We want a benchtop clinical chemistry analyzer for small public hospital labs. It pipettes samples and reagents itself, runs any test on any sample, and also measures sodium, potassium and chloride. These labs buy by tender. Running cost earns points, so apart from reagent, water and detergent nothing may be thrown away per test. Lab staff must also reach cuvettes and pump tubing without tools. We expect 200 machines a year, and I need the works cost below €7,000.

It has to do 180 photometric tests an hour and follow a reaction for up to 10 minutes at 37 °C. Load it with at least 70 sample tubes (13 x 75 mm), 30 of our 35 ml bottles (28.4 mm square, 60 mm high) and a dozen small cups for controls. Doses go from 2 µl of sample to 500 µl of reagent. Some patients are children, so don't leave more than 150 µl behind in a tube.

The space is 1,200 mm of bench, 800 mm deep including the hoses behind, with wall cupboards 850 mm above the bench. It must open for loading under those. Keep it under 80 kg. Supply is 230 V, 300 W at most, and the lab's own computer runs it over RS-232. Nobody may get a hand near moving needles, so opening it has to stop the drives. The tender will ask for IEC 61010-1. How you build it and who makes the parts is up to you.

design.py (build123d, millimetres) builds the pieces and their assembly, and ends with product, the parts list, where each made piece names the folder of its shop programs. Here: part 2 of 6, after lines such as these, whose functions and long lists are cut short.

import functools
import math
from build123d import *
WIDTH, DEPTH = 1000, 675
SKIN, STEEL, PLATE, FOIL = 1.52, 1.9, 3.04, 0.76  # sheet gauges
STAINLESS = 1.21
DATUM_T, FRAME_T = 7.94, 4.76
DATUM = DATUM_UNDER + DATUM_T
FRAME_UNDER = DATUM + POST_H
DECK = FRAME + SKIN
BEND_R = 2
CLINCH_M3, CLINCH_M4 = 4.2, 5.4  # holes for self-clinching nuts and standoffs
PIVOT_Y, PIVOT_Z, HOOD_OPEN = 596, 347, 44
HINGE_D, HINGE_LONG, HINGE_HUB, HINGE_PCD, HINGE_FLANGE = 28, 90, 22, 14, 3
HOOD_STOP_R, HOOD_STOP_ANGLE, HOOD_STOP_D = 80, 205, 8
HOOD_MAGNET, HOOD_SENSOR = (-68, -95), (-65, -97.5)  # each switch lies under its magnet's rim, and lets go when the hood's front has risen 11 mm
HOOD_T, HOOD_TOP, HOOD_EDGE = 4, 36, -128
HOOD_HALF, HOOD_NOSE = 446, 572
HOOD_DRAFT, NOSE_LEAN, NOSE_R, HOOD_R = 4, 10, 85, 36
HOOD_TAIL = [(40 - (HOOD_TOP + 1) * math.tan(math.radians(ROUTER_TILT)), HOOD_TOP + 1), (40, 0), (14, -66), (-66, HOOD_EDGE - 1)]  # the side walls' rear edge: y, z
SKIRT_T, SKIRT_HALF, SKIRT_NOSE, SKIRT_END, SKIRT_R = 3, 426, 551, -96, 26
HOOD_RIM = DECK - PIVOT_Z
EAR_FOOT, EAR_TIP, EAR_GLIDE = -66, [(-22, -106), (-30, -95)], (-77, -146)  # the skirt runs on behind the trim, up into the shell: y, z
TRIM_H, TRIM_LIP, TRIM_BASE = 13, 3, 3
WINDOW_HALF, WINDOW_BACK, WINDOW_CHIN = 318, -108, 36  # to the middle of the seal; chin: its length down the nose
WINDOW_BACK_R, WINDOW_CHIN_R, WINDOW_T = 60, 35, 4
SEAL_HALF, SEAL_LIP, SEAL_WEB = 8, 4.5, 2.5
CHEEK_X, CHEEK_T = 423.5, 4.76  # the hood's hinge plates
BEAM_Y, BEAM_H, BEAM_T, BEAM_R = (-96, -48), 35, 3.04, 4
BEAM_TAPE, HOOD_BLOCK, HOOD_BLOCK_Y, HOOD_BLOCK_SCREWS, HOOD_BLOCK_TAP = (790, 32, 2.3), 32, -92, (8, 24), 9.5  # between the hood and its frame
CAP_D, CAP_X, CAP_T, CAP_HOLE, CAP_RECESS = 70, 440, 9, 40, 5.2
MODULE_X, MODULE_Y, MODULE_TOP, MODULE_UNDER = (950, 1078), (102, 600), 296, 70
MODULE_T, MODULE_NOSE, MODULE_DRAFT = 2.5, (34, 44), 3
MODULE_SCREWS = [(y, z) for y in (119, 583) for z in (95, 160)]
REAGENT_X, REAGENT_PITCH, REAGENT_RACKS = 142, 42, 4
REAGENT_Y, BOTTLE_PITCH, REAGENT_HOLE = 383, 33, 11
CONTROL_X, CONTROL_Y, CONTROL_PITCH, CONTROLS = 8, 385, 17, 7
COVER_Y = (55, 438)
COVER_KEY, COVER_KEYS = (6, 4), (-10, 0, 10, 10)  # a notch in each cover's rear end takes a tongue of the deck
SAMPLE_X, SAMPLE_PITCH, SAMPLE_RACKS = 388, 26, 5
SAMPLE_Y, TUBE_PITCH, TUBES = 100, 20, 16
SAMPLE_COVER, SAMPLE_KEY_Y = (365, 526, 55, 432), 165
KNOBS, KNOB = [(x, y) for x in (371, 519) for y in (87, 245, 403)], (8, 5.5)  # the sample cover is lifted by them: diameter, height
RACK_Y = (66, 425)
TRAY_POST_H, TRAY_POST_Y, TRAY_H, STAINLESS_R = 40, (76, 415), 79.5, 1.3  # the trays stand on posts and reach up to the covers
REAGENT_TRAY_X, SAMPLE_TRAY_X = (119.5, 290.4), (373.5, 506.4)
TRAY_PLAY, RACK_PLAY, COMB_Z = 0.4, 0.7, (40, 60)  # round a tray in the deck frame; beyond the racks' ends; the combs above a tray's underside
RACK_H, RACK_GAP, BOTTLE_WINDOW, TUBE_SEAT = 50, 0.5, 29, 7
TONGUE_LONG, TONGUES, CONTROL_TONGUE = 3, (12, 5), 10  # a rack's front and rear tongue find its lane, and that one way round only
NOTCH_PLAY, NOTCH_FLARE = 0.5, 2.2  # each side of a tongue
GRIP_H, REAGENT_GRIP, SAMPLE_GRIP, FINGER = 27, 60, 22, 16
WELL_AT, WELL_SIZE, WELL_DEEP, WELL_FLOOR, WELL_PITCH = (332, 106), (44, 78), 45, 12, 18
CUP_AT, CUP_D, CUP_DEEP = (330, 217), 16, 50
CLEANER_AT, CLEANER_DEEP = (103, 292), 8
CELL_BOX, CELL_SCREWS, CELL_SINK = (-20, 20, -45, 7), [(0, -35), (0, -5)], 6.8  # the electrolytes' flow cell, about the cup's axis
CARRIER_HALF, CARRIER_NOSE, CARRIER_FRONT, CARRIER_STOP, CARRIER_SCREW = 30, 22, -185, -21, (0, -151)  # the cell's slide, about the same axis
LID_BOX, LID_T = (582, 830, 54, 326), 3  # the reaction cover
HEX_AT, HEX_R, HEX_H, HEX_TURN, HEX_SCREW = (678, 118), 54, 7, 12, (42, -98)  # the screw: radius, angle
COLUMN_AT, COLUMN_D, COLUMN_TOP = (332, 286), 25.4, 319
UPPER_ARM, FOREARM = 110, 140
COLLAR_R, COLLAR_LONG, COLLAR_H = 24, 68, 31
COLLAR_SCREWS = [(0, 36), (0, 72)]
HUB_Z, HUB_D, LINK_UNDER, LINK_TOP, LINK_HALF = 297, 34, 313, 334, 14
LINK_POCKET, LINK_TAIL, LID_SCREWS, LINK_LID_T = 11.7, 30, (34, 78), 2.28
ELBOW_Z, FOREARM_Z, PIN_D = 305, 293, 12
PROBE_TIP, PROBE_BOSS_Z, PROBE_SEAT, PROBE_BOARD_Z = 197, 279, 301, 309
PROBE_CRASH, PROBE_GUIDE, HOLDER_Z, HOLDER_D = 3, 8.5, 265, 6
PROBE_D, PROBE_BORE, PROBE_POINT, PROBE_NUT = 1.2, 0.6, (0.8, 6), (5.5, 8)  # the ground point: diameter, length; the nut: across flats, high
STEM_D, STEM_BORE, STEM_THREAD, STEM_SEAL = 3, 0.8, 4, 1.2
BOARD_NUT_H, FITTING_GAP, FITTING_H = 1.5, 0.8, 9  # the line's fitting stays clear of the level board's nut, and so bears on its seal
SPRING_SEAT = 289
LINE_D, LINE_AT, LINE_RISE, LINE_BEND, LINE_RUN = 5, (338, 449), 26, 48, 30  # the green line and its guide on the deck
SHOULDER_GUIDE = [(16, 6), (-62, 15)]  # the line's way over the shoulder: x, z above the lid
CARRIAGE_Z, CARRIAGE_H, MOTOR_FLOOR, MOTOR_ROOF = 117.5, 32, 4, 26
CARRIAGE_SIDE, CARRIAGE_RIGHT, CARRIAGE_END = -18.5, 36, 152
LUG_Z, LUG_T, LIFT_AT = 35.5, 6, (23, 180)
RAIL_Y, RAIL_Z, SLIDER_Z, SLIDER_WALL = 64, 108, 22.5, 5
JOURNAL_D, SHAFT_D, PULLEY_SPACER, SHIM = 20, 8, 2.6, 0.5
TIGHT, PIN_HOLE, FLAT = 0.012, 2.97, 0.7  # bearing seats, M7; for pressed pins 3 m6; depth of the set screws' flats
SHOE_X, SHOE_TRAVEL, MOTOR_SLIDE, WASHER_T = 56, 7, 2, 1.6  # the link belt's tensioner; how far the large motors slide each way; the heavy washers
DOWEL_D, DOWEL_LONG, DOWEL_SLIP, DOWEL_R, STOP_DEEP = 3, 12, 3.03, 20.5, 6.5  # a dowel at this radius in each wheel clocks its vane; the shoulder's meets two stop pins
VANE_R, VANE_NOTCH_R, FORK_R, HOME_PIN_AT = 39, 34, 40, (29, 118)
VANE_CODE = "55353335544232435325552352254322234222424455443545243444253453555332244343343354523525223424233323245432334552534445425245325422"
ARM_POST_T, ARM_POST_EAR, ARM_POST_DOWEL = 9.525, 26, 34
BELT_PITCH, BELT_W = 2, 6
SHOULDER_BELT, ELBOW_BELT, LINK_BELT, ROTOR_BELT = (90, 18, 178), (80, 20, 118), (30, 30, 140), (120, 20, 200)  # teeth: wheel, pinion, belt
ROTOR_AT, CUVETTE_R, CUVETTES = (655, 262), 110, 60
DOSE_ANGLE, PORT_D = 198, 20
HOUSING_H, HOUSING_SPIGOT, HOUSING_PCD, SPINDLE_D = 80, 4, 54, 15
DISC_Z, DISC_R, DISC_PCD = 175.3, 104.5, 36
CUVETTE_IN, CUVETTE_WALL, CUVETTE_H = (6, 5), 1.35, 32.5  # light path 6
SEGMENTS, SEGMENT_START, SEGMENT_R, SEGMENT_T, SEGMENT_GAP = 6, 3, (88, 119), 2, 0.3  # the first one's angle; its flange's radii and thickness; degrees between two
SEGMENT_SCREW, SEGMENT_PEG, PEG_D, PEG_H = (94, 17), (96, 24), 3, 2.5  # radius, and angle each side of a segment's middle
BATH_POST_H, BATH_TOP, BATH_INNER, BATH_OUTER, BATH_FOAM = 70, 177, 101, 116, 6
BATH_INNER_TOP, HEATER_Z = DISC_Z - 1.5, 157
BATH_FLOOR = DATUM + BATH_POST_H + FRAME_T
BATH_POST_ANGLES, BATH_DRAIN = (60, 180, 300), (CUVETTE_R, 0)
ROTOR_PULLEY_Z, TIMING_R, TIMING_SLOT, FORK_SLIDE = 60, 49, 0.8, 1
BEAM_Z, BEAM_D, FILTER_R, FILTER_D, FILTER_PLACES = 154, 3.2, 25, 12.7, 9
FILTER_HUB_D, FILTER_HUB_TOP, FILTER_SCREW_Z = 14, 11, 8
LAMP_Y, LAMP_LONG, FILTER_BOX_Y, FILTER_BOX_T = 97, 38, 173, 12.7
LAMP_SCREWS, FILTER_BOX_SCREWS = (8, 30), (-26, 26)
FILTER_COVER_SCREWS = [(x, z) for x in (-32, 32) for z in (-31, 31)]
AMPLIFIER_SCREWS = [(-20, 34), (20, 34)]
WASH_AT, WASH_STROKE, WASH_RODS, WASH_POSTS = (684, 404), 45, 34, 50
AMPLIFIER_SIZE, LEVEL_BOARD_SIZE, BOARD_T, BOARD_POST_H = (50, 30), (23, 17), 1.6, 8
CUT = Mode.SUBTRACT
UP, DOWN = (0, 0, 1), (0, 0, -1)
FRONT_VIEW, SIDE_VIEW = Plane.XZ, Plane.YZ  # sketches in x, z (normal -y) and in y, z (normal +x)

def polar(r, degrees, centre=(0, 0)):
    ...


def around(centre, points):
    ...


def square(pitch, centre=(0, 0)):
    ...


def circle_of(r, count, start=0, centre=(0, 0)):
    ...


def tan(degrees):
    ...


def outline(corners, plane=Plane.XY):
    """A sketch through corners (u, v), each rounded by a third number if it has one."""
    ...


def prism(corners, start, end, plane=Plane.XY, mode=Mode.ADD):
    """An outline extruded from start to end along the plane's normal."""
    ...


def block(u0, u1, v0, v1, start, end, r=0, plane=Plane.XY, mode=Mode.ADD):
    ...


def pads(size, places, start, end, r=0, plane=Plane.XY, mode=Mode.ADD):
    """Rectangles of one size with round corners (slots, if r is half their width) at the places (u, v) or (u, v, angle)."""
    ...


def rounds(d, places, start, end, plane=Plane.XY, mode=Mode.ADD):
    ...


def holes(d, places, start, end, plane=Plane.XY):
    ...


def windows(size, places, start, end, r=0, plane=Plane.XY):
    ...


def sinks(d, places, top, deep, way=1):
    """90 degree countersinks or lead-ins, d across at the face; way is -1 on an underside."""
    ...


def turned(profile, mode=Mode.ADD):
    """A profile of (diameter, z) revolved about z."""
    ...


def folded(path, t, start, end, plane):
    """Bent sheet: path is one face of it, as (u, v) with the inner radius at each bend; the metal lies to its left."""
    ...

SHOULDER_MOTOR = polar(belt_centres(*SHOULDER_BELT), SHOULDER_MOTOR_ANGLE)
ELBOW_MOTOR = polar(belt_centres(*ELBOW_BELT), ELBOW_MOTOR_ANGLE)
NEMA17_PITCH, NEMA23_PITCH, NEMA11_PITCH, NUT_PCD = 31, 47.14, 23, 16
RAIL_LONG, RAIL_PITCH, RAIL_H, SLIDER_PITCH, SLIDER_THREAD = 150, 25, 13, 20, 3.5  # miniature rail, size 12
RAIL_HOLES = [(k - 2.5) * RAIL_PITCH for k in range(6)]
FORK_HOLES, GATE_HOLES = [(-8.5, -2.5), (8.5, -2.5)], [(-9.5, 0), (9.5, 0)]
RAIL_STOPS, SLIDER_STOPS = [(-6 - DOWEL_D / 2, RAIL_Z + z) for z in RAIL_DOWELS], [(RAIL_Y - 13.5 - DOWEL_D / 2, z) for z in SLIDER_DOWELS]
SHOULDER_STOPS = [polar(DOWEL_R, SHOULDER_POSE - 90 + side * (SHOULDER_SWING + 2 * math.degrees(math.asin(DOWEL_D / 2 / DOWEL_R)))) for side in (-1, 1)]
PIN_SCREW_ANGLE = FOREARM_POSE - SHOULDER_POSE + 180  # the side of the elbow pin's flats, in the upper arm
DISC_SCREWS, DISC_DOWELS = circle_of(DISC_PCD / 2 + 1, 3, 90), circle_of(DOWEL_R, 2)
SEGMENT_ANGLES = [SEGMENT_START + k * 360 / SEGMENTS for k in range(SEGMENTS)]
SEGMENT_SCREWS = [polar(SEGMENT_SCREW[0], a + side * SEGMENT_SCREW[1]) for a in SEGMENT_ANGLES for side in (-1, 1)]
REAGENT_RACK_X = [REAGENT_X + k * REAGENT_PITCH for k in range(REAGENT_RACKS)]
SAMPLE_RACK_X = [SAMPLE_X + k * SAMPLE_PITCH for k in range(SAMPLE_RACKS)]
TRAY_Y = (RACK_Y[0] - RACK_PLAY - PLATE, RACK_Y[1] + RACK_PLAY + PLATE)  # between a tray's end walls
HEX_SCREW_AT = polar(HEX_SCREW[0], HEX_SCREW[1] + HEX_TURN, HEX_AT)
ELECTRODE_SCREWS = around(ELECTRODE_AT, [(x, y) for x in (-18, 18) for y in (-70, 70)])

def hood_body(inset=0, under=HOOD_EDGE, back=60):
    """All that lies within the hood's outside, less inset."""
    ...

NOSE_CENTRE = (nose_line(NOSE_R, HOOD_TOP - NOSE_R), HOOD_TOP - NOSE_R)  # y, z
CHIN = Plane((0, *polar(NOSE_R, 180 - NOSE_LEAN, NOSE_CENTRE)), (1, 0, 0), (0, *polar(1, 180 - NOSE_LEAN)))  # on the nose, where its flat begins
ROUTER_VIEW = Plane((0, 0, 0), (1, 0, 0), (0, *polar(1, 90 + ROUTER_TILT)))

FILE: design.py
def glazing(grow, under, over):
    """The window's outline, grown by so much, from under to over the hood's outside: over the top, round the nose and down the chin."""
    half = WINDOW_HALF + grow
    with BuildPart() as sheet:
        prism([(-half, NOSE_CENTRE[0]), (half, NOSE_CENTRE[0]), (half, WINDOW_BACK + grow, WINDOW_BACK_R + grow), (-half, WINDOW_BACK + grow, WINDOW_BACK_R + grow)], HOOD_TOP + under, HOOD_TOP + over)
        revolve(outline([(-half, HOOD_TOP + under), (half, HOOD_TOP + under), (half, HOOD_TOP + over), (-half, HOOD_TOP + over)], FRONT_VIEW.offset(-NOSE_CENTRE[0])), Axis((0, *NOSE_CENTRE), (1, 0, 0)), 90 - NOSE_LEAN)
        prism([(half, 0), (-half, 0), (-half, -WINDOW_CHIN - grow, WINDOW_CHIN_R + grow), (half, -WINDOW_CHIN - grow, WINDOW_CHIN_R + grow)], under, over, CHIN)
    return sheet.part


def window_opening():
    """The opening as the router sees it."""
    half = WINDOW_HALF + SEAL_WEB
    back = ROUTER_VIEW.to_local_coords(Vector(0, WINDOW_BACK + SEAL_WEB, HOOD_TOP - HOOD_T)).Y
    chin = ROUTER_VIEW.to_local_coords(CHIN.from_local_coords((0, -WINDOW_CHIN - SEAL_WEB, -HOOD_T))).Y
    return [(-half, chin, WINDOW_CHIN_R - 4), (half, chin, WINDOW_CHIN_R - 4), (half, back, WINDOW_BACK_R - 6), (-half, back, WINDOW_BACK_R - 6)]


@functools.cache
def make_hood_shell():
    outside, inside = hood_body(), hood_body(HOOD_T, HOOD_EDGE - 1, 61)
    with BuildPart() as shell:
        add(outside)
        add(inside, mode=CUT)
        prism(window_opening(), 0, 600, ROUTER_VIEW, CUT)
        prism(HOOD_TAIL + [(80, HOOD_EDGE - 1), (80, HOOD_TOP + 1)], -500, 500, SIDE_VIEW, CUT)
        holes(CAP_HOLE, [(0, 0)], -500, 500, SIDE_VIEW)
    return shell.part


def make_window():
    return glazing(-SEAL_WEB, -WINDOW_T, 0)


def make_window_seal():
    """H-section glazing profile, as fitted."""
    outer, inner = glazing(SEAL_HALF, -HOOD_T - SEAL_LIP, SEAL_LIP), glazing(-SEAL_HALF, -20, 20)
    band, glass = glazing(SEAL_HALF + 1, -HOOD_T, 0), make_window()
    with BuildPart() as rim:
        add(band)
        prism(window_opening(), 0, 600, ROUTER_VIEW, CUT)
    with BuildPart() as seal:
        add(outer)
        add(inner, mode=CUT)
        add([rim.part, glass], mode=CUT)
    return seal.part


def skirt_plan(grow, back):
    return [(-SKIRT_HALF - grow, back), (-SKIRT_HALF - grow, -SKIRT_NOSE - grow, SKIRT_R + grow), (SKIRT_HALF + grow, -SKIRT_NOSE - grow, SKIRT_R + grow), (SKIRT_HALF + grow, back)]


def make_hood_step():
    """The ledge between the shell and its narrower skirt."""
    with BuildPart() as step:
        back = HOOD_TAIL[-1][0]
        prism([(-HOOD_HALF, back), (-HOOD_HALF, -HOOD_NOSE, HOOD_R), (HOOD_HALF, -HOOD_NOSE, HOOD_R), (HOOD_HALF, back)], HOOD_EDGE - SKIRT_T, HOOD_EDGE)
        prism(skirt_plan(-SKIRT_T, back + 1), HOOD_EDGE - SKIRT_T, HOOD_EDGE, mode=CUT)
    return step.part


def make_hood_skirt():
    """Its ears pass behind the step's ends and under the hinge plates."""
    foot, top, back, behind = HOOD_RIM + TRIM_BASE, HOOD_EDGE - SKIRT_T, EAR_TIP[0][0], HOOD_TAIL[-1][0] + 0.5
    with BuildPart() as skirt:
        folded([(*p[:2], SKIRT_R - SKIRT_T) for p in skirt_plan(0, back + 1)], SKIRT_T, foot, EAR_TIP[1][1] + 1, Plane.XY)
        prism([(-600, foot), (EAR_FOOT, foot, 8), (*EAR_TIP[0], 3), (*EAR_TIP[1], 3), (behind, top + 5.5), (behind, top), (-600, top)], -500, 500, SIDE_VIEW, Mode.INTERSECT)
        holes(3, [EAR_GLIDE], -500, 500, SIDE_VIEW)
    return skirt.part


def make_hood_trim():
    """Push-on edge trim, as fitted."""
    skirt = make_hood_skirt()
    with BuildPart() as trim:
        prism(skirt_plan(TRIM_LIP, SKIRT_END), HOOD_RIM, HOOD_RIM + TRIM_H)
        prism(skirt_plan(-SKIRT_T - TRIM_LIP, SKIRT_END + 1), HOOD_RIM, HOOD_RIM + TRIM_H, mode=CUT)
        fillet([e for e in trim.edges().group_by(Axis.Z)[0] if e.center().Y < SKIRT_END - 1], TRIM_LIP)
        add(skirt, mode=CUT)
    return trim.part


def make_hinge_plate():
    """Drawn in the hood's y and z. The slot's end meets the stop pin when the hood is open."""
    with BuildPart() as plate:
        prism([(19, 16, 14), (BEAM_Y[0] - 4, 16, 3), (BEAM_Y[0] - 4, HOOD_EDGE, 2), (-70, HOOD_EDGE, 4), (19, -52, 20)], 0, CHEEK_T)
        holes(4.5, circle_of(HINGE_PCD / 2, 3, 90), 0, CHEEK_T)
        holes(8.3, [HOOD_MAGNET], 0, CHEEK_T)
        holes(4.5, [(HOOD_BLOCK_Y, HOOD_EDGE + z) for z in HOOD_BLOCK_SCREWS], 0, CHEEK_T)
        with BuildSketch():
            SlotArc(Edge.make_circle(HOOD_STOP_R, start_angle=HOOD_STOP_ANGLE - 3, end_angle=HOOD_STOP_ANGLE + HOOD_OPEN - math.degrees(0.48 / HOOD_STOP_R)), HOOD_STOP_D + 1)
        extrude(amount=CHEEK_T, mode=CUT)
    return plate.part


def make_hood_block():
    """Cemented into the shell and screwed to a hinge plate, which lies on x = 0."""
    thick = HOOD_HALF - HOOD_T / math.cos(math.radians(HOOD_DRAFT)) - CHEEK_X - CHEEK_T
    with BuildPart() as piece:
        prism([(0, 0), (thick, 0), (thick - HOOD_BLOCK * tan(HOOD_DRAFT), HOOD_BLOCK), (0, HOOD_BLOCK)], -HOOD_BLOCK / 2, HOOD_BLOCK / 2, FRONT_VIEW)
        holes(4, [(0, z) for z in HOOD_BLOCK_SCREWS], 0, HOOD_BLOCK_TAP, SIDE_VIEW)  # M4
    return piece.part


def make_beam_tape():
    """Its foam takes up what the shell grows more than the beam."""
    with BuildPart() as tape:
        pads(BEAM_TAPE[:2], [(0, 0)], -BEAM_TAPE[2], 0)
    return tape.part


def make_hood_beam():
    top = HOOD_TOP - HOOD_T - BEAM_TAPE[2]
    with BuildPart() as beam:
        folded([(BEAM_Y[1], top - BEAM_H), (BEAM_Y[1], top, BEAM_R), (BEAM_Y[0], top, BEAM_R), (BEAM_Y[0], top - BEAM_H)], BEAM_T, -CHEEK_X, CHEEK_X, SIDE_VIEW)
        for side in (-1, 1):  # clears the shell's round edge
            block(side * 400, side * 450, -200, 0, 16, top, mode=CUT)
    return beam.part


CAP_FOOT = CHEEK_X + CHEEK_T - CAP_X
CAP_PROFILE = [(0, CAP_T), (CAP_D - 6, CAP_T), (CAP_D, CAP_T - 3), (CAP_D, 0), (CAP_HOLE - 1, 0), (CAP_HOLE - 1, CAP_FOOT), (25, CAP_FOOT), (25, CAP_FOOT + CAP_RECESS), (0, CAP_FOOT + CAP_RECESS)]


def make_pivot_cap():
    """A magnet in its recess holds it on the hinge's steel screws."""
    with BuildPart() as cap:
        turned(CAP_PROFILE)
    return cap.part


# ================================================================ electrolyte module
def module_body(inset=0, under=DECK + TRIM_BASE):
    """All that lies within the lid's outside, less inset."""
    top, lean = MODULE_TOP - inset, lambda z: (z - DECK - TRIM_BASE) * tan(MODULE_DRAFT) + inset
    slope = MODULE_NOSE[1] / MODULE_NOSE[0]
    knee = MODULE_TOP - MODULE_NOSE[1] - inset * (math.hypot(1, slope) - slope)
    front = MODULE_Y[0] + lean(knee)
    with BuildPart() as body:
        prism([(MODULE_Y[0] + lean(under - 9), under - 9), (MODULE_Y[1] - lean(under - 9), under - 9), (MODULE_Y[1] - lean(top), top, 12 - inset), (front + (top - knee) / slope, top, 20 - inset), (front, knee, 20 - inset)], 900, 1100, SIDE_VIEW)
        prism([(MODULE_X[0] + lean(under - 12), under - 12), (MODULE_X[1] - lean(under - 12), under - 12), (MODULE_X[1] - lean(top + 12), top + 12), (MODULE_X[0] + lean(top + 12), top + 12)], -700, 0, FRONT_VIEW, Mode.INTERSECT)
        fillet([e for e in body.edges() if abs(e.center().X - sum(MODULE_X) / 2) > 30 and e.center().Z > under - 8], 7 - inset)
        split(bisect_by=Plane.XY.offset(under))
    return body.part


@functools.cache
def make_module_lid():
    outside, inside = module_body(), module_body(MODULE_T, DECK)
    with BuildPart() as lid:
        add(outside)
        add(inside, mode=CUT)
    return lid.part


def make_module_trim():
    """Push-on edge trim, as fitted."""
    lid = make_module_lid()
    with BuildPart() as trim:
        for grow, r, mode in ((2, 9, Mode.ADD), (-MODULE_T - 2.5, 2, CUT)):
            block(MODULE_X[0] - grow, MODULE_X[1] + grow, MODULE_Y[0] - grow, MODULE_Y[1] + grow, DECK, DECK + TRIM_H + 2, r, mode=mode)
        add(lid, mode=CUT)
    return trim.part


def make_module_case():
    """Hangs on the right side panel, behind the case's corner."""
    x, y0, y1, bend = MODULE_X[1] - 2, MODULE_Y[0] + 4, MODULE_Y[1] - 4, SKIN + BEND_R + 0.3
    with BuildPart() as case:
        folded([(WIDTH, y0 + 20), (WIDTH, y0, BEND_R), (x, y0, BEND_R), (x, y1, BEND_R), (WIDTH, y1, BEND_R), (WIDTH, y1 - 20)], SKIN, MODULE_UNDER + bend, DECK - bend, Plane.XY)
        folded([(WIDTH + 2, MODULE_UNDER), (x, MODULE_UNDER, BEND_R), (x, DECK, BEND_R), (x - 16, DECK)], SKIN, -y0 - bend, -y1 + bend, FRONT_VIEW)
        holes(CLINCH_M3, MODULE_SCREWS, WIDTH, WIDTH + SKIN, SIDE_VIEW)
        holes(4.5, ELECTRODE_SCREWS, MODULE_UNDER, MODULE_UNDER + SKIN)
    return case.part


# ================================================================ racks and deck fittings
def reagent_cover(lane, bottles, controls=0):
    """A polished strip over one rack; x = 0 is the rack's middle."""
    with BuildPart() as cover:
        block(-REAGENT_PITCH / 2 + 0.2, REAGENT_PITCH / 2 - 0.2, *COVER_Y, 0, SKIN, 1)
        holes(REAGENT_HOLE, [(0, REAGENT_Y - k * BOTTLE_PITCH) for k in bottles], 0, SKIN)
        windows((COVER_KEY[0], 2 * COVER_KEY[1]), [(COVER_KEYS[lane], COVER_Y[1])], 0, SKIN, 1)
        if controls:
            holes(REAGENT_HOLE, control_places(), 0, SKIN)
    return cover.part


def control_places():
    return [(x, CONTROL_Y - k * CONTROL_PITCH) for x in (-CONTROL_X, CONTROL_X) for k in range(CONTROLS)]


def make_control_cover():
    return reagent_cover(0, range(4, 8), CONTROLS)


def make_reagent_cover_nine():
    return reagent_cover(1, range(9))


def make_reagent_cover_ten():
    return reagent_cover(2, range(10))


def make_sample_cover():
    """Lies loose in the deck, one way round only, like the reagent covers."""
    slot = 4 * TUBE_PITCH
    with BuildPart() as cover:
        block(*SAMPLE_COVER, 0, SKIN, 2)
        windows((9, slot - 8), [(SAMPLE_X + row * SAMPLE_PITCH, SAMPLE_Y + 1.5 * TUBE_PITCH + k * slot) for row in range(SAMPLE_RACKS) for k in range(TUBES // 4)], 0, SKIN, 4.5)
        windows((COVER_KEY[0], 2 * COVER_KEY[1]), [(SAMPLE_COVER[1], SAMPLE_KEY_Y, 90)], 0, SKIN, 1)
        holes(3, KNOBS, 0, SKIN)  # self-clinching studs M3
    return cover.part


def rack(pitch, grips, rear_tongue=0):
    """A channel that stands on its lower leg, with grips (from y, to y) bent up from its upper one."""
    half, under = (pitch - RACK_GAP) / 2, RACK_H - STAINLESS
    edge = half - STAINLESS - STAINLESS_R - 0.3
    folded([(edge, RACK_H), (-half, RACK_H, STAINLESS_R), (-half, 0, STAINLESS_R), (half - 1.2, 0)], STAINLESS, -RACK_Y[1], -RACK_Y[0], FRONT_VIEW)
    for y0, y1 in grips:
        folded([(edge - 1, under), (half, under, STAINLESS_R), (half, RACK_H + GRIP_H)], STAINLESS, -y1, -y0, FRONT_VIEW)
        windows((y1 - y0 - 6, FINGER), [((y0 + y1) / 2, RACK_H + GRIP_H - 4 - FINGER / 2)], half - STAINLESS, half, 7, SIDE_VIEW)
    for x, y, wide in zip((0, rear_tongue), RACK_Y, TONGUES):
        pads((wide, 2 * TONGUE_LONG), [(x, y)], under, RACK_H, 1)


MIDDLE_GRIP = [((sum(RACK_Y) - REAGENT_GRIP) / 2, (sum(RACK_Y) + REAGENT_GRIP) / 2)]


def make_reagent_rack():
    with BuildPart() as piece:
        rack(REAGENT_PITCH, MIDDLE_GRIP)
        windows((BOTTLE_WINDOW, BOTTLE_WINDOW), [(0, REAGENT_Y - k * BOTTLE_PITCH) for k in range(10)], RACK_H - STAINLESS, RACK_H, 3)
    return piece.part


def make_control_rack():
    with BuildPart() as piece:
        rack(REAGENT_PITCH, MIDDLE_GRIP, CONTROL_TONGUE)
        windows((BOTTLE_WINDOW, BOTTLE_WINDOW), [(0, REAGENT_Y - k * BOTTLE_PITCH) for k in range(4, 8)], RACK_H - STAINLESS, RACK_H, 3)
        holes(10.5, control_places(), RACK_H - STAINLESS, RACK_H)
    return piece.part

def make_sample_rack():
    tubes = [(0, SAMPLE_Y + k * TUBE_PITCH) for k in range(TUBES)]
    with BuildPart() as piece:
        rack(SAMPLE_PITCH, [(RACK_Y[0], RACK_Y[0] + SAMPLE_GRIP), (RACK_Y[1] - SAMPLE_GRIP, RACK_Y[1])])
        holes(13.4, tubes, RACK_H - STAINLESS, RACK_H)  # for 13 x 75 tubes
        holes(TUBE_SEAT, tubes, 0, STAINLESS)
    return piece.part


def tray(span):
    """With an end wall welded to each end it is a tight tub, which keeps spills in and the fans' air out, and lifts out to be disinfected.."""
    with BuildPart() as piece:
        folded([(span[0], TRAY_H), (span[0], 0, STAINLESS_R), (span[1], 0, STAINLESS_R), (span[1], TRAY_H)], STAINLESS, -TRAY_Y[1], -TRAY_Y[0], FRONT_VIEW)
    return piece.part


def tray_end(span):
    """y is the height above the tray's underside."""
    with BuildPart() as end:
        prism([(span[0], TRAY_H), (span[0], 0, STAINLESS_R + STAINLESS), (span[1], 0, STAINLESS_R + STAINLESS), (span[1], TRAY_H)], 0, STAINLESS)
    return end.part


def comb(span, notches, tongue):
    """Welded inside an end wall. Each flared notch takes a rack's tongue, and keeps the rack under its cover's holes.."""
    half = tongue / 2 + NOTCH_PLAY
    side = [(half, RACK_H - 1), (half, RACK_H + 2.5), (half + NOTCH_FLARE, COMB_Z[1])]
    with BuildPart() as piece:
        block(span[0] + 2, span[1] - 2, *COMB_Z, 0, PLATE, 1)
        for x in notches:
            prism([(x + u, z) for u, z in side] + [(x - u, z) for u, z in side[::-1]], 0, PLATE, mode=CUT)
    return piece.part


def make_reagent_tray():
    return tray(REAGENT_TRAY_X)


def make_reagent_tray_end():
    return tray_end(REAGENT_TRAY_X)


def make_reagent_front_comb():
    return comb(REAGENT_TRAY_X, REAGENT_RACK_X, TONGUES[0])


def make_reagent_rear_comb():
    return comb(REAGENT_TRAY_X, [REAGENT_RACK_X[0] + CONTROL_TONGUE, *REAGENT_RACK_X[1:]], TONGUES[1])


def make_sample_tray():
    return tray(SAMPLE_TRAY_X)


def make_sample_tray_end():
    return tray_end(SAMPLE_TRAY_X)


def make_sample_front_comb():
    return comb(SAMPLE_TRAY_X, SAMPLE_RACK_X, TONGUES[0])


def make_sample_rear_comb():
    return comb(SAMPLE_TRAY_X, SAMPLE_RACK_X, TONGUES[1])


def make_well():
    """The probe rinses itself in the blind bore, whose overflow runs to the drain; z = 0 is the deck."""
    (w, long), floor = WELL_SIZE, WELL_FLOOR - WELL_DEEP
    with BuildPart() as well:
        pads(WELL_SIZE, [(0, 0)], 0, 1.5, 12)
        pads((w - 6, long - 6), [(0, 0)], -WELL_DEEP, 0, 9)
        windows((w - 12, long - 12), [(0, 0)], floor, 1.5, 7)
        holes(6, [(0, WELL_PITCH)], floor - 9, floor)
        holes(5, [(0, -WELL_PITCH)], -WELL_DEEP, floor)  # M5
    return well.part


CUP_PROFILE = [(10, 3), (PORT_D - 1, 3), (PORT_D, 2.5), (PORT_D, 0), (CUP_D, 0), (CUP_D, -CUP_DEEP), (6, -CUP_DEEP), (6, -CUP_DEEP - 10), (1.2, -CUP_DEEP - 10), (1.2, 2 - CUP_DEEP - 4.4 * tan(20)), (10, 2 - CUP_DEEP)]
PORT_PROFILE = [(6, 3), (PORT_D - 1, 3), (PORT_D, 2.5), (PORT_D, 0), (10, 0), (10, -6), (6, -6)]
CLEANER_PROFILE = [(12, 1.5), (PORT_D - 1, 1.5), (PORT_D, 1), (PORT_D, 0), (CUP_D, 0), (CUP_D, -CLEANER_DEEP), (0, -CLEANER_DEEP), (0, 1 - CLEANER_DEEP), (12, 1 - CLEANER_DEEP + 6 * tan(20))]


def make_injection_cup():
    """Takes the sample for the electrolytes; its spigot stands in the flow cell, whose calibrant rises into its cone and rinses it."""
    with BuildPart() as cup:
        turned(CUP_PROFILE)
    return cup.part


def make_cleaner_cup():
    """Holds the cleaning solution that the probe dips into."""
    with BuildPart() as cup:
        turned(CLEANER_PROFILE)
    return cup.part


def make_cell_carrier():
    """Bears the flow cell, and slides in from the front until its shoulders meet two dowels."""
    right = [(CARRIER_HALF, CARRIER_FRONT, 6), (CARRIER_HALF, CARRIER_STOP, 1), (CARRIER_NOSE, CARRIER_STOP), (CARRIER_NOSE, -2), (CARRIER_NOSE - 3, CELL_BOX[3])]
    with BuildPart() as carrier:
        prism(right + [(-p[0], *p[1:]) for p in right[::-1]], 0, PLATE)
        holes(3.4, CELL_SCREWS, 0, PLATE)
        sinks(CELL_SINK, CELL_SCREWS, 0, (CELL_SINK - 3.4) / 2, -1)
        holes(4.5, [CARRIER_SCREW], 0, PLATE)
    return carrier.part


def make_dosing_port():
    with BuildPart() as port:
        turned(PORT_PROFILE)
    return port.part


def make_reaction_cover():
    with BuildPart() as cover:
        block(*LID_BOX, 0, LID_T, 12)
        holes(70.4, [HEX_AT], 0, LID_T)
        holes(4, [HEX_SCREW_AT], 0, LID_T)  # heat-set insert M3
    return cover.part


def make_lamp_cap():
    """Shuts the way to the photometer's lamp."""
    with BuildPart() as cap:
        prism([(*p, 7) for p in circle_of(HEX_R, 6)], 0, HEX_H)
        rounds(70, [(0, 0)], -4, 0)
        holes(50.2, [(0, 0)], HEX_H - SKIN, HEX_H)
        holes(3.4, [polar(*HEX_SCREW)], 0, HEX_H)
    return cap.part


def make_lamp_cap_disc():
    with BuildPart() as disc:
        rounds(50, [(0, 0)], 0, SKIN)
    return disc.part


# ================================================================ arm
def make_arm_post():
    """Carries the lift's rail."""
    low, high, ear = RAIL_Z - RAIL_LONG / 2, RAIL_Z + RAIL_LONG / 2, ARM_POST_DOWEL + 4.5
    right = [(15, low), (15, DATUM + 3.5, 3.3), (21.6, DATUM + 3.5, 3.3), (21.6, DATUM), (ear, DATUM), (ear, DATUM + 12), (18, DATUM + 12, 3.3), (18, high)]
    with BuildPart() as post:
        prism(right + [(-p[0], *p[1:]) for p in right[::-1]], -ARM_POST_T, 0)
        holes(3, [(0, RAIL_Z + z) for z in RAIL_HOLES], -ARM_POST_T, 0)  # M3
        holes(4.5, [(x, -ARM_POST_T / 2) for x in (-ARM_POST_EAR, ARM_POST_EAR)], -DATUM - 12, -DATUM, FRONT_VIEW)
        holes(DOWEL_SLIP, [(x, -ARM_POST_T / 2) for x in (-ARM_POST_DOWEL, ARM_POST_DOWEL)], -DATUM - 12, -DATUM, FRONT_VIEW)
        holes(PIN_HOLE, RAIL_STOPS, -ARM_POST_T, 0)
    return post.part


def make_arm_carriage():
    """Bears the column, both arm motors and the lift's nut."""
    side, right, lug = CARRIAGE_SIDE, CARRIAGE_RIGHT, LUG_Z + LUG_T
    forks = around((0, -FORK_R), FORK_HOLES)
    with BuildPart() as carriage:
        prism([(-14, -48, 3), (14, -48, 3), (14, -26, 7), (22, -16, 7), (22, 30, 7), (right, 36, 4), (right, CARRIAGE_END, 3), (-23, CARRIAGE_END, 3), (-23, 90, 4), (side, 84, 7),
               (side, 30, 7), (-22, 20, 7), (-22, -16, 7), (-14, -26, 7)], 0, CARRIAGE_H)
        block(side, side + SLIDER_WALL, RAIL_Y - 15, RAIL_Y + 15, CARRIAGE_H, CARRIAGE_H + 5)  # seat of the rail's slider
        block(side + SLIDER_WALL, 60, RAIL_Y - 23, RAIL_Y + 23, MOTOR_FLOOR, CARRIAGE_H + 5, 3.3, mode=CUT)  # elbow motor
        block(-30, 60, 91, CARRIAGE_END, 0, MOTOR_ROOF, mode=CUT)  # shoulder motor
        prism([(LIFT_AT[0] - 11.5, CARRIAGE_END - 12), (LIFT_AT[0] + 1, CARRIAGE_END - 12), polar(11.5, -9, LIFT_AT), polar(11.5, 180, LIFT_AT)], CARRIAGE_H, lug)
        block(0, 60, CARRIAGE_END, LIFT_AT[1], CARRIAGE_H, LUG_Z, mode=CUT)
        rounds(23, [LIFT_AT], LUG_Z, lug)
        holes(10.4, [LIFT_AT], LUG_Z, lug)
        holes(3.4, circle_of(NUT_PCD / 2, 4, 45, LIFT_AT), LUG_Z, lug)
        holes(29, [(0, 0)], 0, CARRIAGE_H)
        for face, way in ((0, -1), (CARRIAGE_H, 1)):
            holes(32 - TIGHT, [(0, 0)], face, face - way * 7)  # bearing 6804
            sinks(32.8, [(0, 0)], face, 0.4, way)
            holes(3, forks, face, face - way * 8)  # M3
        windows((24.2, 22.2), [(*ELBOW_MOTOR, 90)], 0, MOTOR_FLOOR, 11.1)  # both motors slide to tighten their belts
        windows((5.4, 3.4), [(*p, 90) for p in square(NEMA17_PITCH, ELBOW_MOTOR)], 0, MOTOR_FLOOR, 1.7)
        windows((38.3 + 2 * MOTOR_SLIDE, 38.3), [(*SHOULDER_MOTOR, 90)], MOTOR_ROOF, CARRIAGE_H, 19.15)
        windows((4.5 + 2 * MOTOR_SLIDE, 4.5), [(*p, 90) for p in square(NEMA23_PITCH, SHOULDER_MOTOR)], MOTOR_ROOF, CARRIAGE_H, 2.25)
        holes(PIN_HOLE, [HOME_PIN_AT], MOTOR_ROOF, CARRIAGE_H)
        holes(PIN_HOLE, SHOULDER_STOPS, CARRIAGE_H - STOP_DEEP - 1, CARRIAGE_H)
        holes(PIN_HOLE, SLIDER_STOPS, side, side + SLIDER_WALL, SIDE_VIEW)
        holes(3.4, square(SLIDER_PITCH, (RAIL_Y, SLIDER_Z)), side, side + SLIDER_WALL, SIDE_VIEW)
    return carriage.part


PULLEY_HUB, PULLEY_LONG = 5, 14
SHOULDER_PULLEY_Z = CARRIAGE_H + PULLEY_SPACER
COLUMN_LONG, JOURNAL_TOP = COLUMN_TOP - CARRIAGE_Z, SHOULDER_PULLEY_Z + PULLEY_LONG
COLUMN_PROFILE = [(16 - TIGHT, -2.7), (16.6, -3), (19.2, -3), (JOURNAL_D, -2.6), (JOURNAL_D, -1.3), (19, -1.3), (19, 0), (JOURNAL_D, 0), (JOURNAL_D, JOURNAL_TOP), (COLUMN_D, JOURNAL_TOP),
                  (COLUMN_D, COLUMN_LONG - 0.5), (COLUMN_D - 1, COLUMN_LONG), (16.6, COLUMN_LONG), (16 - TIGHT, COLUMN_LONG - 0.3), (16 - TIGHT, COLUMN_LONG - 5),
                  (12.7, COLUMN_LONG - 5), (12.7, 2), (16 - TIGHT, 2)]
ELBOW_SHAFT_Z = (-3 - SHIM - PULLEY_LONG, COLUMN_LONG + SHIM + PULLEY_LONG - 0.5)
PIN_END, PIN_TAP, FOREARM_SCREW_Z = FOREARM_Z + 0.3, 10, FOREARM_Z + 5.5
ELBOW_PIN_PROFILE = [(0, PIN_END + PIN_TAP), (4, PIN_END + PIN_TAP), (4, PIN_END), (9.2, PIN_END), (9.98, PIN_END + 0.4), (9.98, ELBOW_Z - 0.8), (14.5, ELBOW_Z - 0.8), (14.5, ELBOW_Z), (PIN_D, ELBOW_Z),
                     (PIN_D, LINK_TOP - 1.5), (PIN_D - 1, LINK_TOP - 1), (0, LINK_TOP - 1)]
ELBOW_PIN_FLATS = [(9.98, FOREARM_SCREW_Z, 4.763), (PIN_D, COLUMN_TOP + SHIM + PULLEY_HUB / 2, 4.763)]


HUB_SCREWS = (HUB_Z + 5, HUB_Z + 13)
COLUMN_FLATS = [(JOURNAL_D, SHOULDER_PULLEY_Z + PULLEY_HUB / 2, 4.763), (COLUMN_D, sum(HUB_SCREWS) / 2 - CARRIAGE_Z, 12.7)]


def flats(rows):
    """Flats for set screws on the side +y of a shaft, each (the shaft's diameter, z, length)."""
    for d, z, long in rows:
        block(-d, d, d / 2 - FLAT, d, z - long / 2, z + long / 2, mode=CUT)


def make_column():
    """Seats for two 688 bearings inside, a journal for two 6804 and a DIN 471 circlip outside."""
    with BuildPart() as column:
        turned(COLUMN_PROFILE)
        flats(COLUMN_FLATS)
    return column.part


def make_elbow_pin():
    """Its flats clock pulley and forearm; a screw in its end draws the forearm against its collar."""
    with BuildPart() as pin:
        turned(ELBOW_PIN_PROFILE)
        flats(ELBOW_PIN_FLATS)
    return pin.part


def make_home_vane():
    """Bonded to a pulley's flange, over its dowel."""
    widths = [int(digit) for digit in VANE_CODE]
    edges = [360 * sum(widths[:k]) / sum(widths) for k in range(len(widths))]
    notches = [outline([polar(VANE_NOTCH_R, a), polar(VANE_R + 1, a), polar(VANE_R + 1, b), polar(VANE_NOTCH_R, b)]).face() for a, b in zip(edges[::2], edges[1::2])]
    with BuildPart() as vane:
        rounds(2 * VANE_R, [(0, 0)], 0, FOIL)
        extrude(notches, amount=FOIL, dir=UP, mode=CUT)
        holes(30.2, [(0, 0)], 0, FOIL)
        holes(DOWEL_D + 0.1, [(-DOWEL_R, 0)], 0, FOIL)
    return vane.part


def make_collar():
    """Keeps spills away from the column's hole; the arm's hub dips into its well."""
    with BuildPart() as collar:
        pads((2 * COLLAR_R, COLLAR_LONG + 2 * COLLAR_R), [(0, COLLAR_LONG / 2)], 0, COLLAR_H, COLLAR_R)
        windows((2 * COLLAR_R - 6, COLLAR_LONG + 2 * COLLAR_R - 6), [(0, COLLAR_LONG / 2)], COLLAR_H - 2, COLLAR_H, COLLAR_R - 3)
        holes(HUB_D + 3, [(0, 0)], COLLAR_H - 9, COLLAR_H)
        holes(COLUMN_D + 1.1, [(0, 0)], 0, COLLAR_H)
        holes(4.5, COLLAR_SCREWS, 0, COLLAR_H)
        holes(8, COLLAR_SCREWS, 14, COLLAR_H)
    return collar.part


def link_plan(start, end):
    block(0, UPPER_ARM, -LINK_HALF, LINK_HALF, start, end)
    rounds(2 * LINK_HALF, [(UPPER_ARM, 0)], start, end)
    prism([(0, -HUB_D / 2), (26, -LINK_HALF), (26, LINK_HALF), (0, HUB_D / 2)], start, end)
    rounds(HUB_D, [(0, 0)], start, end)


def link_tail(start, end):
    prism([(0, HUB_D / 2), (-LINK_TAIL, 10, 6), (-LINK_TAIL, -10, 6), (0, -HUB_D / 2)], start, end)


def make_upper_arm():
    """x runs from the column to the elbow; z is the height above the bench."""
    lid_screws, elbow = [(x, 0) for x in LID_SCREWS], [(UPPER_ARM, 0)]
    with BuildPart() as arm:
        link_plan(LINK_UNDER, LINK_TOP)
        link_tail(LINK_TOP - 13, LINK_TOP)
        rounds(HUB_D, [(0, 0)], HUB_Z, LINK_UNDER)
        rounds(2 * LINK_HALF, elbow, ELBOW_Z, LINK_UNDER)
        windows((UPPER_ARM + 2 * LINK_POCKET, 2 * LINK_POCKET), [(UPPER_ARM / 2, 0)], COLUMN_TOP, LINK_TOP, LINK_POCKET)  # the belt's room
        rounds(8, lid_screws, COLUMN_TOP, LINK_TOP)
        holes(3, lid_screws + [(-22, 0)], LINK_TOP - 9, LINK_TOP)  # M3
        holes(3, [(SHOE_X, 0)], LINK_UNDER, COLUMN_TOP)  # M3
        holes(COLUMN_D + 0.03, [(0, 0)], HUB_Z, COLUMN_TOP)
        sinks(COLUMN_D + 0.83, [(0, 0)], HUB_Z, 0.4, -1)
        holes(19, elbow, ELBOW_Z, COLUMN_TOP)
        holes(21 - TIGHT, elbow, ELBOW_Z, ELBOW_Z + 5)  # bearings 6801
        holes(21 - TIGHT, elbow, COLUMN_TOP - 5, COLUMN_TOP)
        sinks(21.6, elbow, ELBOW_Z, 0.3, -1)
        holes(4, [(0, z) for z in HUB_SCREWS], -HUB_D / 2, 0, FRONT_VIEW)  # M4 set screws
        for x, angle in ((0, 90), (UPPER_ARM, PIN_SCREW_ANGLE)):  # a key reaches the pulleys
            holes(3.5, [(0, 0)], 0, HUB_D / 2, Plane((x, 0, COLUMN_TOP + SHIM + PULLEY_HUB / 2), z_dir=(*polar(1, angle), 0)))
    return arm.part


BELT_BACK = LINK_BELT[0] * BELT_PITCH / (2 * math.pi) + 0.45


def make_belt_shoe():
    """Slides across the link's floor and tightens the belt by its back."""
    bow, back = 30, LINK_POCKET - 0.1
    with BuildPart() as shoe:
        rounds(2 * bow, [(0, BELT_BACK + bow)], 3, 13.5)
        block(-6, 6, 0, back, 3, 13.5, mode=Mode.INTERSECT)
        block(-6, 6, SHOE_TRAVEL - back, back, 0, 3)
        windows((3.4, 3.4 + SHOE_TRAVEL), [(0, SHOE_TRAVEL / 2)], 0, 3, 1.7)
    return shoe.part


def make_arm_lid():
    with BuildPart() as lid:
        link_plan(0, LINK_LID_T)
        link_tail(0, LINK_LID_T)
        holes(3.4, [(x, 0) for x in (*LID_SCREWS, -22)], 0, LINK_LID_T)
    return lid.part


def make_forearm():
    """x runs from the elbow to the probe; z is the height above the bench."""
    probe = [(FOREARM, 0)]
    with BuildPart() as arm:
        rounds(27, [(0, 0)], FOREARM_Z, ELBOW_Z - 0.8)
        prism([polar(13.5, -72), (30, -4.5, 12), (FOREARM - 32, -4, 7), (FOREARM - 22, -8.5, 3), (FOREARM, -8.5), (FOREARM, 8.5), (FOREARM - 22, 8.5, 3), (FOREARM - 32, 4, 7), (30, 4.5, 12), polar(13.5, 72)], FOREARM_Z, PROBE_SEAT)
        rounds(17, probe, PROBE_BOSS_Z, PROBE_SEAT)
        holes(10, [(0, 0)], FOREARM_Z, ELBOW_Z)
        holes(HOLDER_D, probe, PROBE_BOSS_Z, PROBE_SEAT)
        holes(8.5, probe, PROBE_BOSS_Z, SPRING_SEAT)
        holes(2.05, [(FOREARM - PROBE_GUIDE, 0)], PROBE_SEAT - 6, PROBE_SEAT)
        holes(4, [(0, FOREARM_SCREW_Z)], -14, 0, SIDE_VIEW)  # M4 set screw
    return arm.part


CLIP_Z = PROBE_BOSS_Z - PROBE_CRASH
HOLDER_PROFILE = [(STEM_D + 0.1, HOLDER_Z), (5, HOLDER_Z), (HOLDER_D - 0.06, HOLDER_Z + 0.5), (HOLDER_D - 0.06, CLIP_Z - 0.75), (5, CLIP_Z - 0.75), (5, CLIP_Z + 0.05), (HOLDER_D - 0.06, CLIP_Z + 0.05),
                  (HOLDER_D - 0.06, PROBE_SEAT), (12, PROBE_SEAT), (12, PROBE_BOARD_Z), (STEM_D + 0.1, PROBE_BOARD_Z)]


def make_probe_holder():
    """Insulates the needle, and gives way when it strikes."""
    with BuildPart() as holder:
        turned(HOLDER_PROFILE)
    return holder.part


def tube(d, bore, long):
    with BuildPart() as piece:
        rounds(d, [(0, 0)], 0, long)
        holes(bore, [(0, 0)], 0, long)
    return piece.part


NUT_TOP = HOLDER_Z - 0.5
NUT_Z, STEM_Z, BOARD_TOP = NUT_TOP - PROBE_NUT[1], NUT_TOP - STEM_THREAD, PROBE_BOARD_Z + BOARD_T
FITTING_Z, STEM_THREADS = BOARD_TOP + BOARD_NUT_H + FITTING_GAP, (STEM_THREAD + 1, STEM_THREAD + 3.5)  # below, above
PROBE_LONG, STEM_LONG = STEM_Z - STEM_SEAL - PROBE_TIP, FITTING_Z + STEM_THREAD - STEM_Z


def make_probe_needle():
    """Welded into its nut, with which it is changed; the fine point sheds its drop."""
    with BuildPart() as needle:
        turned([(PROBE_BORE, 0), (PROBE_POINT[0], 0), (PROBE_D, PROBE_POINT[1]), (PROBE_D, PROBE_LONG), (PROBE_BORE, PROBE_LONG)])
    return needle.part


def make_probe_nut():
    """Screws onto the stem from below, against a PTFE seal."""
    with BuildPart() as nut:
        hexagon(PROBE_NUT[0], 0, PROBE_NUT[1])
        holes(STEM_D, [(0, 0)], PROBE_NUT[1] - STEM_THREAD - STEM_SEAL, PROBE_NUT[1])  # M3
        holes(PROBE_D + 0.05, [(0, 0)], 0, PROBE_NUT[1])
    return nut.part


def make_probe_stem():
    """M3 at both ends: for the needle's nut, and for the level board's nut and the line's fitting. Each end face presses a PTFE seal.."""
    return tube(STEM_D, STEM_BORE, STEM_LONG)


def make_probe_spring():
    return tube(8, 7, SPRING_SEAT - CLIP_Z)


def bend_tube(d, rise, radius, run, mode=Mode.ADD, start=0):
    """A round way up z, through a quarter turn, and on along -x."""
    rounds(d, [(0, 0)], start, rise, mode=mode)
    revolve(Pos(0, 0, rise) * Face(Wire.make_circle(d / 2)), Axis((-radius, 0, rise), (0, -1, 0)), 90, mode=mode)
    rounds(d, [(0, rise + radius)], -radius - run, -radius, SIDE_VIEW, mode)


CAP_RISE, CAP_BEND, CAP_ROOM = 18, 15, 14.5


def make_probe_cap():
    """Snaps over the level board, slides back along the line, and turns that down to the fitting; z = 0 is the board's underside."""
    w, d = LEVEL_BOARD_SIZE
    skirt, catch = -1.6, 8
    with BuildPart() as cap:
        pads((w + 3, d + 3), [(0, 0)], skirt, CAP_ROOM + 1.5, 3)
        bend_tube(11, CAP_RISE, CAP_BEND, 2, start=10)
        rounds(13.5, [(0, CAP_RISE + CAP_BEND)], -CAP_BEND - 7, -CAP_BEND - 1, SIDE_VIEW)
        windows((w + 0.4, d + 0.4), [(0, 0)], skirt, BOARD_T, 1)
        windows((w - 1, d + 0.4), [(0, 0)], 0, CAP_ROOM, 1)
        windows((0.8, d + 4), [(side * (catch / 2 + 0.4), 0) for side in (-1, 1)], skirt, 9)  # frees the two catches
        for side in (-1, 1):
            prism([(side * (d / 2 + 0.2), skirt), (side * (d / 2 - 0.5), -0.4), (side * (d / 2 - 0.5), 0), (side * (d / 2 + 0.2), 0)], -catch / 2, catch / 2, SIDE_VIEW)
        bend_tube(LINE_D + 1.5, CAP_RISE, CAP_BEND, 9, CUT, 10)
    return cap.part


def make_deck_guide():
    """Leads the line out of the deck and forward, along its -x."""
    with BuildPart() as guide:
        pads((44, 16), [(0, 0)], 0, 3, 8)
        bend_tube(15, LINE_RISE, LINE_BEND, 8)
        rounds(19, [(0, 0)], 0, LINE_RISE)
        rounds(10, [(0, 0)], FRAME_UNDER - DECK - 1, 0)  # bushes the hole in the deck
        rounds(10, [(0, LINE_RISE + LINE_BEND)], -LINE_BEND - LINE_RUN, -LINE_BEND - 7, SIDE_VIEW)
        bend_tube(LINE_D + 2, LINE_RISE, LINE_BEND, LINE_RUN + 1, CUT, -10)
        holes(3.4, [(-17, 0), (17, 0)], 0, 3)
    return guide.part


def make_shoulder_guide():
    """A horn on the arm's lid that holds the line's loop clear of the link; a sleeve in its mouth grips the line, so that each span keeps its own slack."""
    (x0, z0), (x1, z1) = SHOULDER_GUIDE
    way = Plane((x0, 0, z0), z_dir=(x1 - x0, 0, z1 - z0))
    with BuildPart() as guide:
        prism([(14, 0), (8, 15, 14), (-16, 22, 30), (x1, z1 + 6, 3), (x1, z1 - 6, 3), (-30, 5.5, 6), (-14, 3.5, 1.5), (-14, 0)], -6, 6, FRONT_VIEW)
        block(-28, 40, -6, 6, 0, 2, 3)
        holes(LINE_D + 1.5, [(0, 0)], 0, 100, way)
        holes(3.4, [(-22, 0), (LID_SCREWS[0], 0)], 0, 2)
        holes(6.4, [(-22, 0)], 2, 40)
    return guide.part


# ================================================================ rotor
HOUSING_PROFILE = [(32.8, -HOUSING_SPIGOT), (37.2, -HOUSING_SPIGOT), (38, -HOUSING_SPIGOT + 0.4), (38, 0), (66, 0), (66, 8), (42, 8), (42, HOUSING_H), (32.8, HOUSING_H), (32 - TIGHT, HOUSING_H - 0.4),
                   (32 - TIGHT, HOUSING_H - 9), (28, HOUSING_H - 9), (28, 9 - HOUSING_SPIGOT), (32 - TIGHT, 9 - HOUSING_SPIGOT), (32 - TIGHT, 0.4 - HOUSING_SPIGOT)]
SPINDLE_Z = (ROTOR_PULLEY_Z - PULLEY_LONG - DATUM, DISC_Z - DATUM - 6)
SPINDLE_PROFILE = [(0, SPINDLE_Z[0]), (SPINDLE_D - 1, SPINDLE_Z[0]), (SPINDLE_D, SPINDLE_Z[0] + 0.5), (SPINDLE_D, -HOUSING_SPIGOT - 1.1), (14.3, -HOUSING_SPIGOT - 1.1), (14.3, -HOUSING_SPIGOT),
                   (SPINDLE_D, -HOUSING_SPIGOT), (SPINDLE_D, SPINDLE_Z[1] - 0.5), (SPINDLE_D - 1, SPINDLE_Z[1]), (0, SPINDLE_Z[1])]
HUB_H = DISC_Z - DATUM - HOUSING_H
ROTOR_HUB_PROFILE = [(SPINDLE_D + 0.03, 0), (20, 0), (20, 1), (30, 1), (30, HUB_H - 8), (50, HUB_H - 8), (50, HUB_H), (22, HUB_H), (22, HUB_H + 2.5), (21, HUB_H + 3), (SPINDLE_D + 0.03, HUB_H + 3)]


def make_spindle_housing():
    """Seats for two 6002 bearings."""
    with BuildPart() as housing:
        turned(HOUSING_PROFILE)
        holes(4.5, circle_of(HOUSING_PCD / 2, 3, 90), 0, 8)
    return housing.part


SPINDLE_FLATS = [(SPINDLE_D, z, 4.763) for z in (ROTOR_PULLEY_Z - DATUM - PULLEY_HUB / 2, HOUSING_H + 10)]


def make_spindle():
    with BuildPart() as spindle:
        turned(SPINDLE_PROFILE)
        flats(SPINDLE_FLATS)
    return spindle.part


def make_rotor_hub():
    with BuildPart() as hub:
        turned(ROTOR_HUB_PROFILE)
        holes(4, DISC_SCREWS, HUB_H - 8, HUB_H)  # M4
        holes(PIN_HOLE, DISC_DOWELS, HUB_H - 8, HUB_H)
        holes(4, [(0, 10)], 0, 15, SIDE_VIEW)  # M4 set screw
    return hub.part


def cuvette_places():
    """In one segment, whose middle lies on +x."""
    count = CUVETTES // SEGMENTS
    return [Location((*polar(CUVETTE_R, a), 0), a) for a in [(k - (count - 1) / 2) * 360 / CUVETTES for k in range(count)]]


def make_rotor_disc():
    """Two dowels clock it to the hub; a hole and a slot take the pegs of each cuvette segment."""
    r, spread = SEGMENT_PEG
    with BuildPart() as disc:
        rounds(2 * DISC_R, [(0, 0)], 0, PLATE)
        holes(22.2, [(0, 0)], 0, PLATE)
        holes(4.5, DISC_SCREWS, 0, PLATE)
        holes(DOWEL_SLIP, DISC_DOWELS, 0, PLATE)
        holes(CLINCH_M3, SEGMENT_SCREWS, 0, PLATE)
        holes(PEG_D, [polar(r, a + spread) for a in SEGMENT_ANGLES], 0, PLATE)
        windows((PEG_D + 0.05, PEG_D + 1.5), [(*polar(r, a - spread), a) for a in SEGMENT_ANGLES], 0, PLATE, 1.5)
    return disc.part


def cuvette_room():
    with BuildPart() as room:
        with BuildSketch(Plane.XY.offset(SEGMENT_T)):
            RectangleRounded(*[size + 0.6 for size in CUVETTE_IN], 0.8)
        extrude(amount=CUVETTE_WALL - CUVETTE_H, taper=0.6)
        fillet(room.edges().group_by(Axis.Z)[0], 0.35)
    return room.part


def make_cuvette_segment():
    """Ten cuvettes under one flange, whose underside is z = 0. Two thumb screws hold it down on the disc, and it lifts out under the reaction cover."""
    room, half = cuvette_room(), 180 / SEGMENTS - SEGMENT_GAP / 2
    with BuildPart() as segment:
        with BuildSketch(Plane.XZ.rotated((0, 0, -half))):
            with Locations((sum(SEGMENT_R) / 2, SEGMENT_T / 2)):
                Rectangle(SEGMENT_R[1] - SEGMENT_R[0], SEGMENT_T)
        revolve(axis=Axis.Z, revolution_arc=2 * half)
        with BuildSketch(*cuvette_places()):
            Rectangle(*[size + 2 * CUVETTE_WALL for size in CUVETTE_IN])
        extrude(amount=SEGMENT_T - CUVETTE_H, taper=0.6)
        with Locations(*cuvette_places()):
            add(room, mode=CUT)
        rounds(PEG_D - 0.1, [polar(SEGMENT_PEG[0], side * SEGMENT_PEG[1]) for side in (-1, 1)], -PEG_H, 0)
        chamfer([edge for edge in segment.edges().filter_by(GeomType.CIRCLE) if abs(edge.center().Z + PEG_H) < 0.01], 0.4)
        holes(3.4, [polar(SEGMENT_SCREW[0], side * SEGMENT_SCREW[1]) for side in (-1, 1)], 0, SEGMENT_T)
    return segment.part


def make_timing_disc():
    """The wash head comes down only while the fork sees a slot: within half a degree of a cuvette. The fork slides on its screws, and is set to the middle of
    a slot while the drying tip stands in a cuvette."""
    with BuildPart() as disc:
        rounds(2 * TIMING_R, [(0, 0)], 0, FOIL)
        holes(30.2, [(0, 0)], 0, FOIL)
        holes(DOWEL_D + 0.1, [(-DOWEL_R, 0)], 0, FOIL)
        windows((4, TIMING_SLOT), [(*polar(TIMING_R - 3.5, k * 360 / CUVETTES), k * 360 / CUVETTES) for k in range(1, CUVETTES)], 0, FOIL)
        windows((4, 3.5), [(TIMING_R - 3.5, 0)], 0, FOIL)  # the wide slot is home
    return disc.part


def make_bath_floor():
    posts = [polar(CUVETTE_R, a) for a in BATH_POST_ANGLES]
    with BuildPart() as floor:
        rounds(2 * (BATH_OUTER + PLATE + BATH_FOAM), [(0, 0)], 0, FRAME_T)
        holes(2 * BATH_INNER - 4, [(0, 0)], 0, FRAME_T)
        holes(4.5, posts, 0, FRAME_T)
        sinks(9, posts, FRAME_T, 2.25)
        holes(5, [BATH_DRAIN], 0, FRAME_T)  # M5; what overflows a cuvette runs off below the beam
    return floor.part

def bath_ring(inner, t, beam, top=BATH_TOP):
    with BuildPart() as ring:
        rounds(2 * (inner + t), [(0, 0)], 0, top - BATH_FLOOR)
        holes(2 * inner, [(0, 0)], 0, top - BATH_FLOOR)
        holes(beam, [(0, BEAM_Z - BATH_FLOOR)], 0, 140, FRONT_VIEW)
        block(-0.25, 0, 0, 140, 0, BATH_TOP, mode=CUT)  # the rolled strip's seam
    return ring.part


def make_bath_inner_wall():
    return bath_ring(BATH_INNER, PLATE, BEAM_D, BATH_INNER_TOP)


def make_bath_outer_wall():
    return bath_ring(BATH_OUTER, PLATE, BEAM_D)


def make_bath_jacket():
    return bath_ring(BATH_OUTER + PLATE, BATH_FOAM, 8)


BEAM_H_ABOVE = BEAM_Z - DATUM
WHEEL_H = BEAM_H_ABOVE - FILTER_R


def make_lamp_block():
    """z runs along the beam from the lamp's end; y is the height above the datum plate."""
    beam = [(0, BEAM_H_ABOVE)]
    with BuildPart() as lamp:
        block(-11, 11, 0, BEAM_H_ABOVE + 13, 0, LAMP_LONG)
        holes(14, beam, 0, 24)
        holes(6, beam, 0, LAMP_LONG)
        holes(FILTER_D + 0.1, beam, LAMP_LONG - 5, LAMP_LONG)
        holes(4, [(0, z) for z in LAMP_SCREWS], -13, 0, FRONT_VIEW)  # M4
        holes(3, [(0, 5)], -BEAM_H_ABOVE - 13, -BEAM_H_ABOVE, FRONT_VIEW)  # M3 set screw
    return lamp.part


def make_filter_box():
    """z runs against the beam from the cover's seat; y is the height above the wheel's axis."""
    with BuildPart() as box:
        block(-37, 37, -WHEEL_H, 38, 0, FILTER_BOX_T)
        holes(69, [(0, 0)], 0, FILTER_BOX_T - 2.7)
        holes(5, [(0, FILTER_R)], 0, FILTER_BOX_T)
        holes(FILTER_HUB_D + 1, [(0, 0)], 0, FILTER_BOX_T)
        holes(3, FILTER_COVER_SCREWS, 0, FILTER_BOX_T)  # M3
        holes(4, [(x, FILTER_BOX_T / 2) for x in FILTER_BOX_SCREWS], WHEEL_H - 13, WHEEL_H, FRONT_VIEW)  # M4
    return box.part


def make_filter_cover():
    with BuildPart() as cover:
        block(-37, 37, -37, 38, 0, PLATE, 2)
        holes(22.2, [(0, 0)], 0, PLATE)  # NEMA 11 pilot
        holes(2.9, square(NEMA11_PITCH), 0, PLATE)
        holes(3.4, FILTER_COVER_SCREWS, 0, PLATE)
        holes(8.4, [(0, FILTER_R)], 0, PLATE)
        holes(3, AMPLIFIER_SCREWS, 0, PLATE)  # M3
    return cover.part


def filter_places():
    return circle_of(FILTER_R, FILTER_PLACES, 90)[:-1]  # the ninth place is the dark reading, and the wheel's home


def make_filter_wheel():
    with BuildPart() as wheel:
        rounds(66, [(0, 0)], 0, 5)
        rounds(FILTER_HUB_D, [(0, 0)], 5, FILTER_HUB_TOP)
        holes(5.02, [(0, 0)], 0, FILTER_HUB_TOP)
        holes(3, [(0, FILTER_SCREW_Z)], -FILTER_HUB_D / 2, 0, FRONT_VIEW)  # M3 set screw
        holes(10, filter_places(), 0, 5)
        holes(FILTER_D + 0.1, filter_places(), 1.5, 5)
    return wheel.part


# ================================================================ wash head (origin: the centre rod's axis)
GUIDE_RODS = [(-WASH_RODS, 0), (WASH_RODS, 0)]
CENTRE_ROD_D = 11.1  # 7/16 inch bar
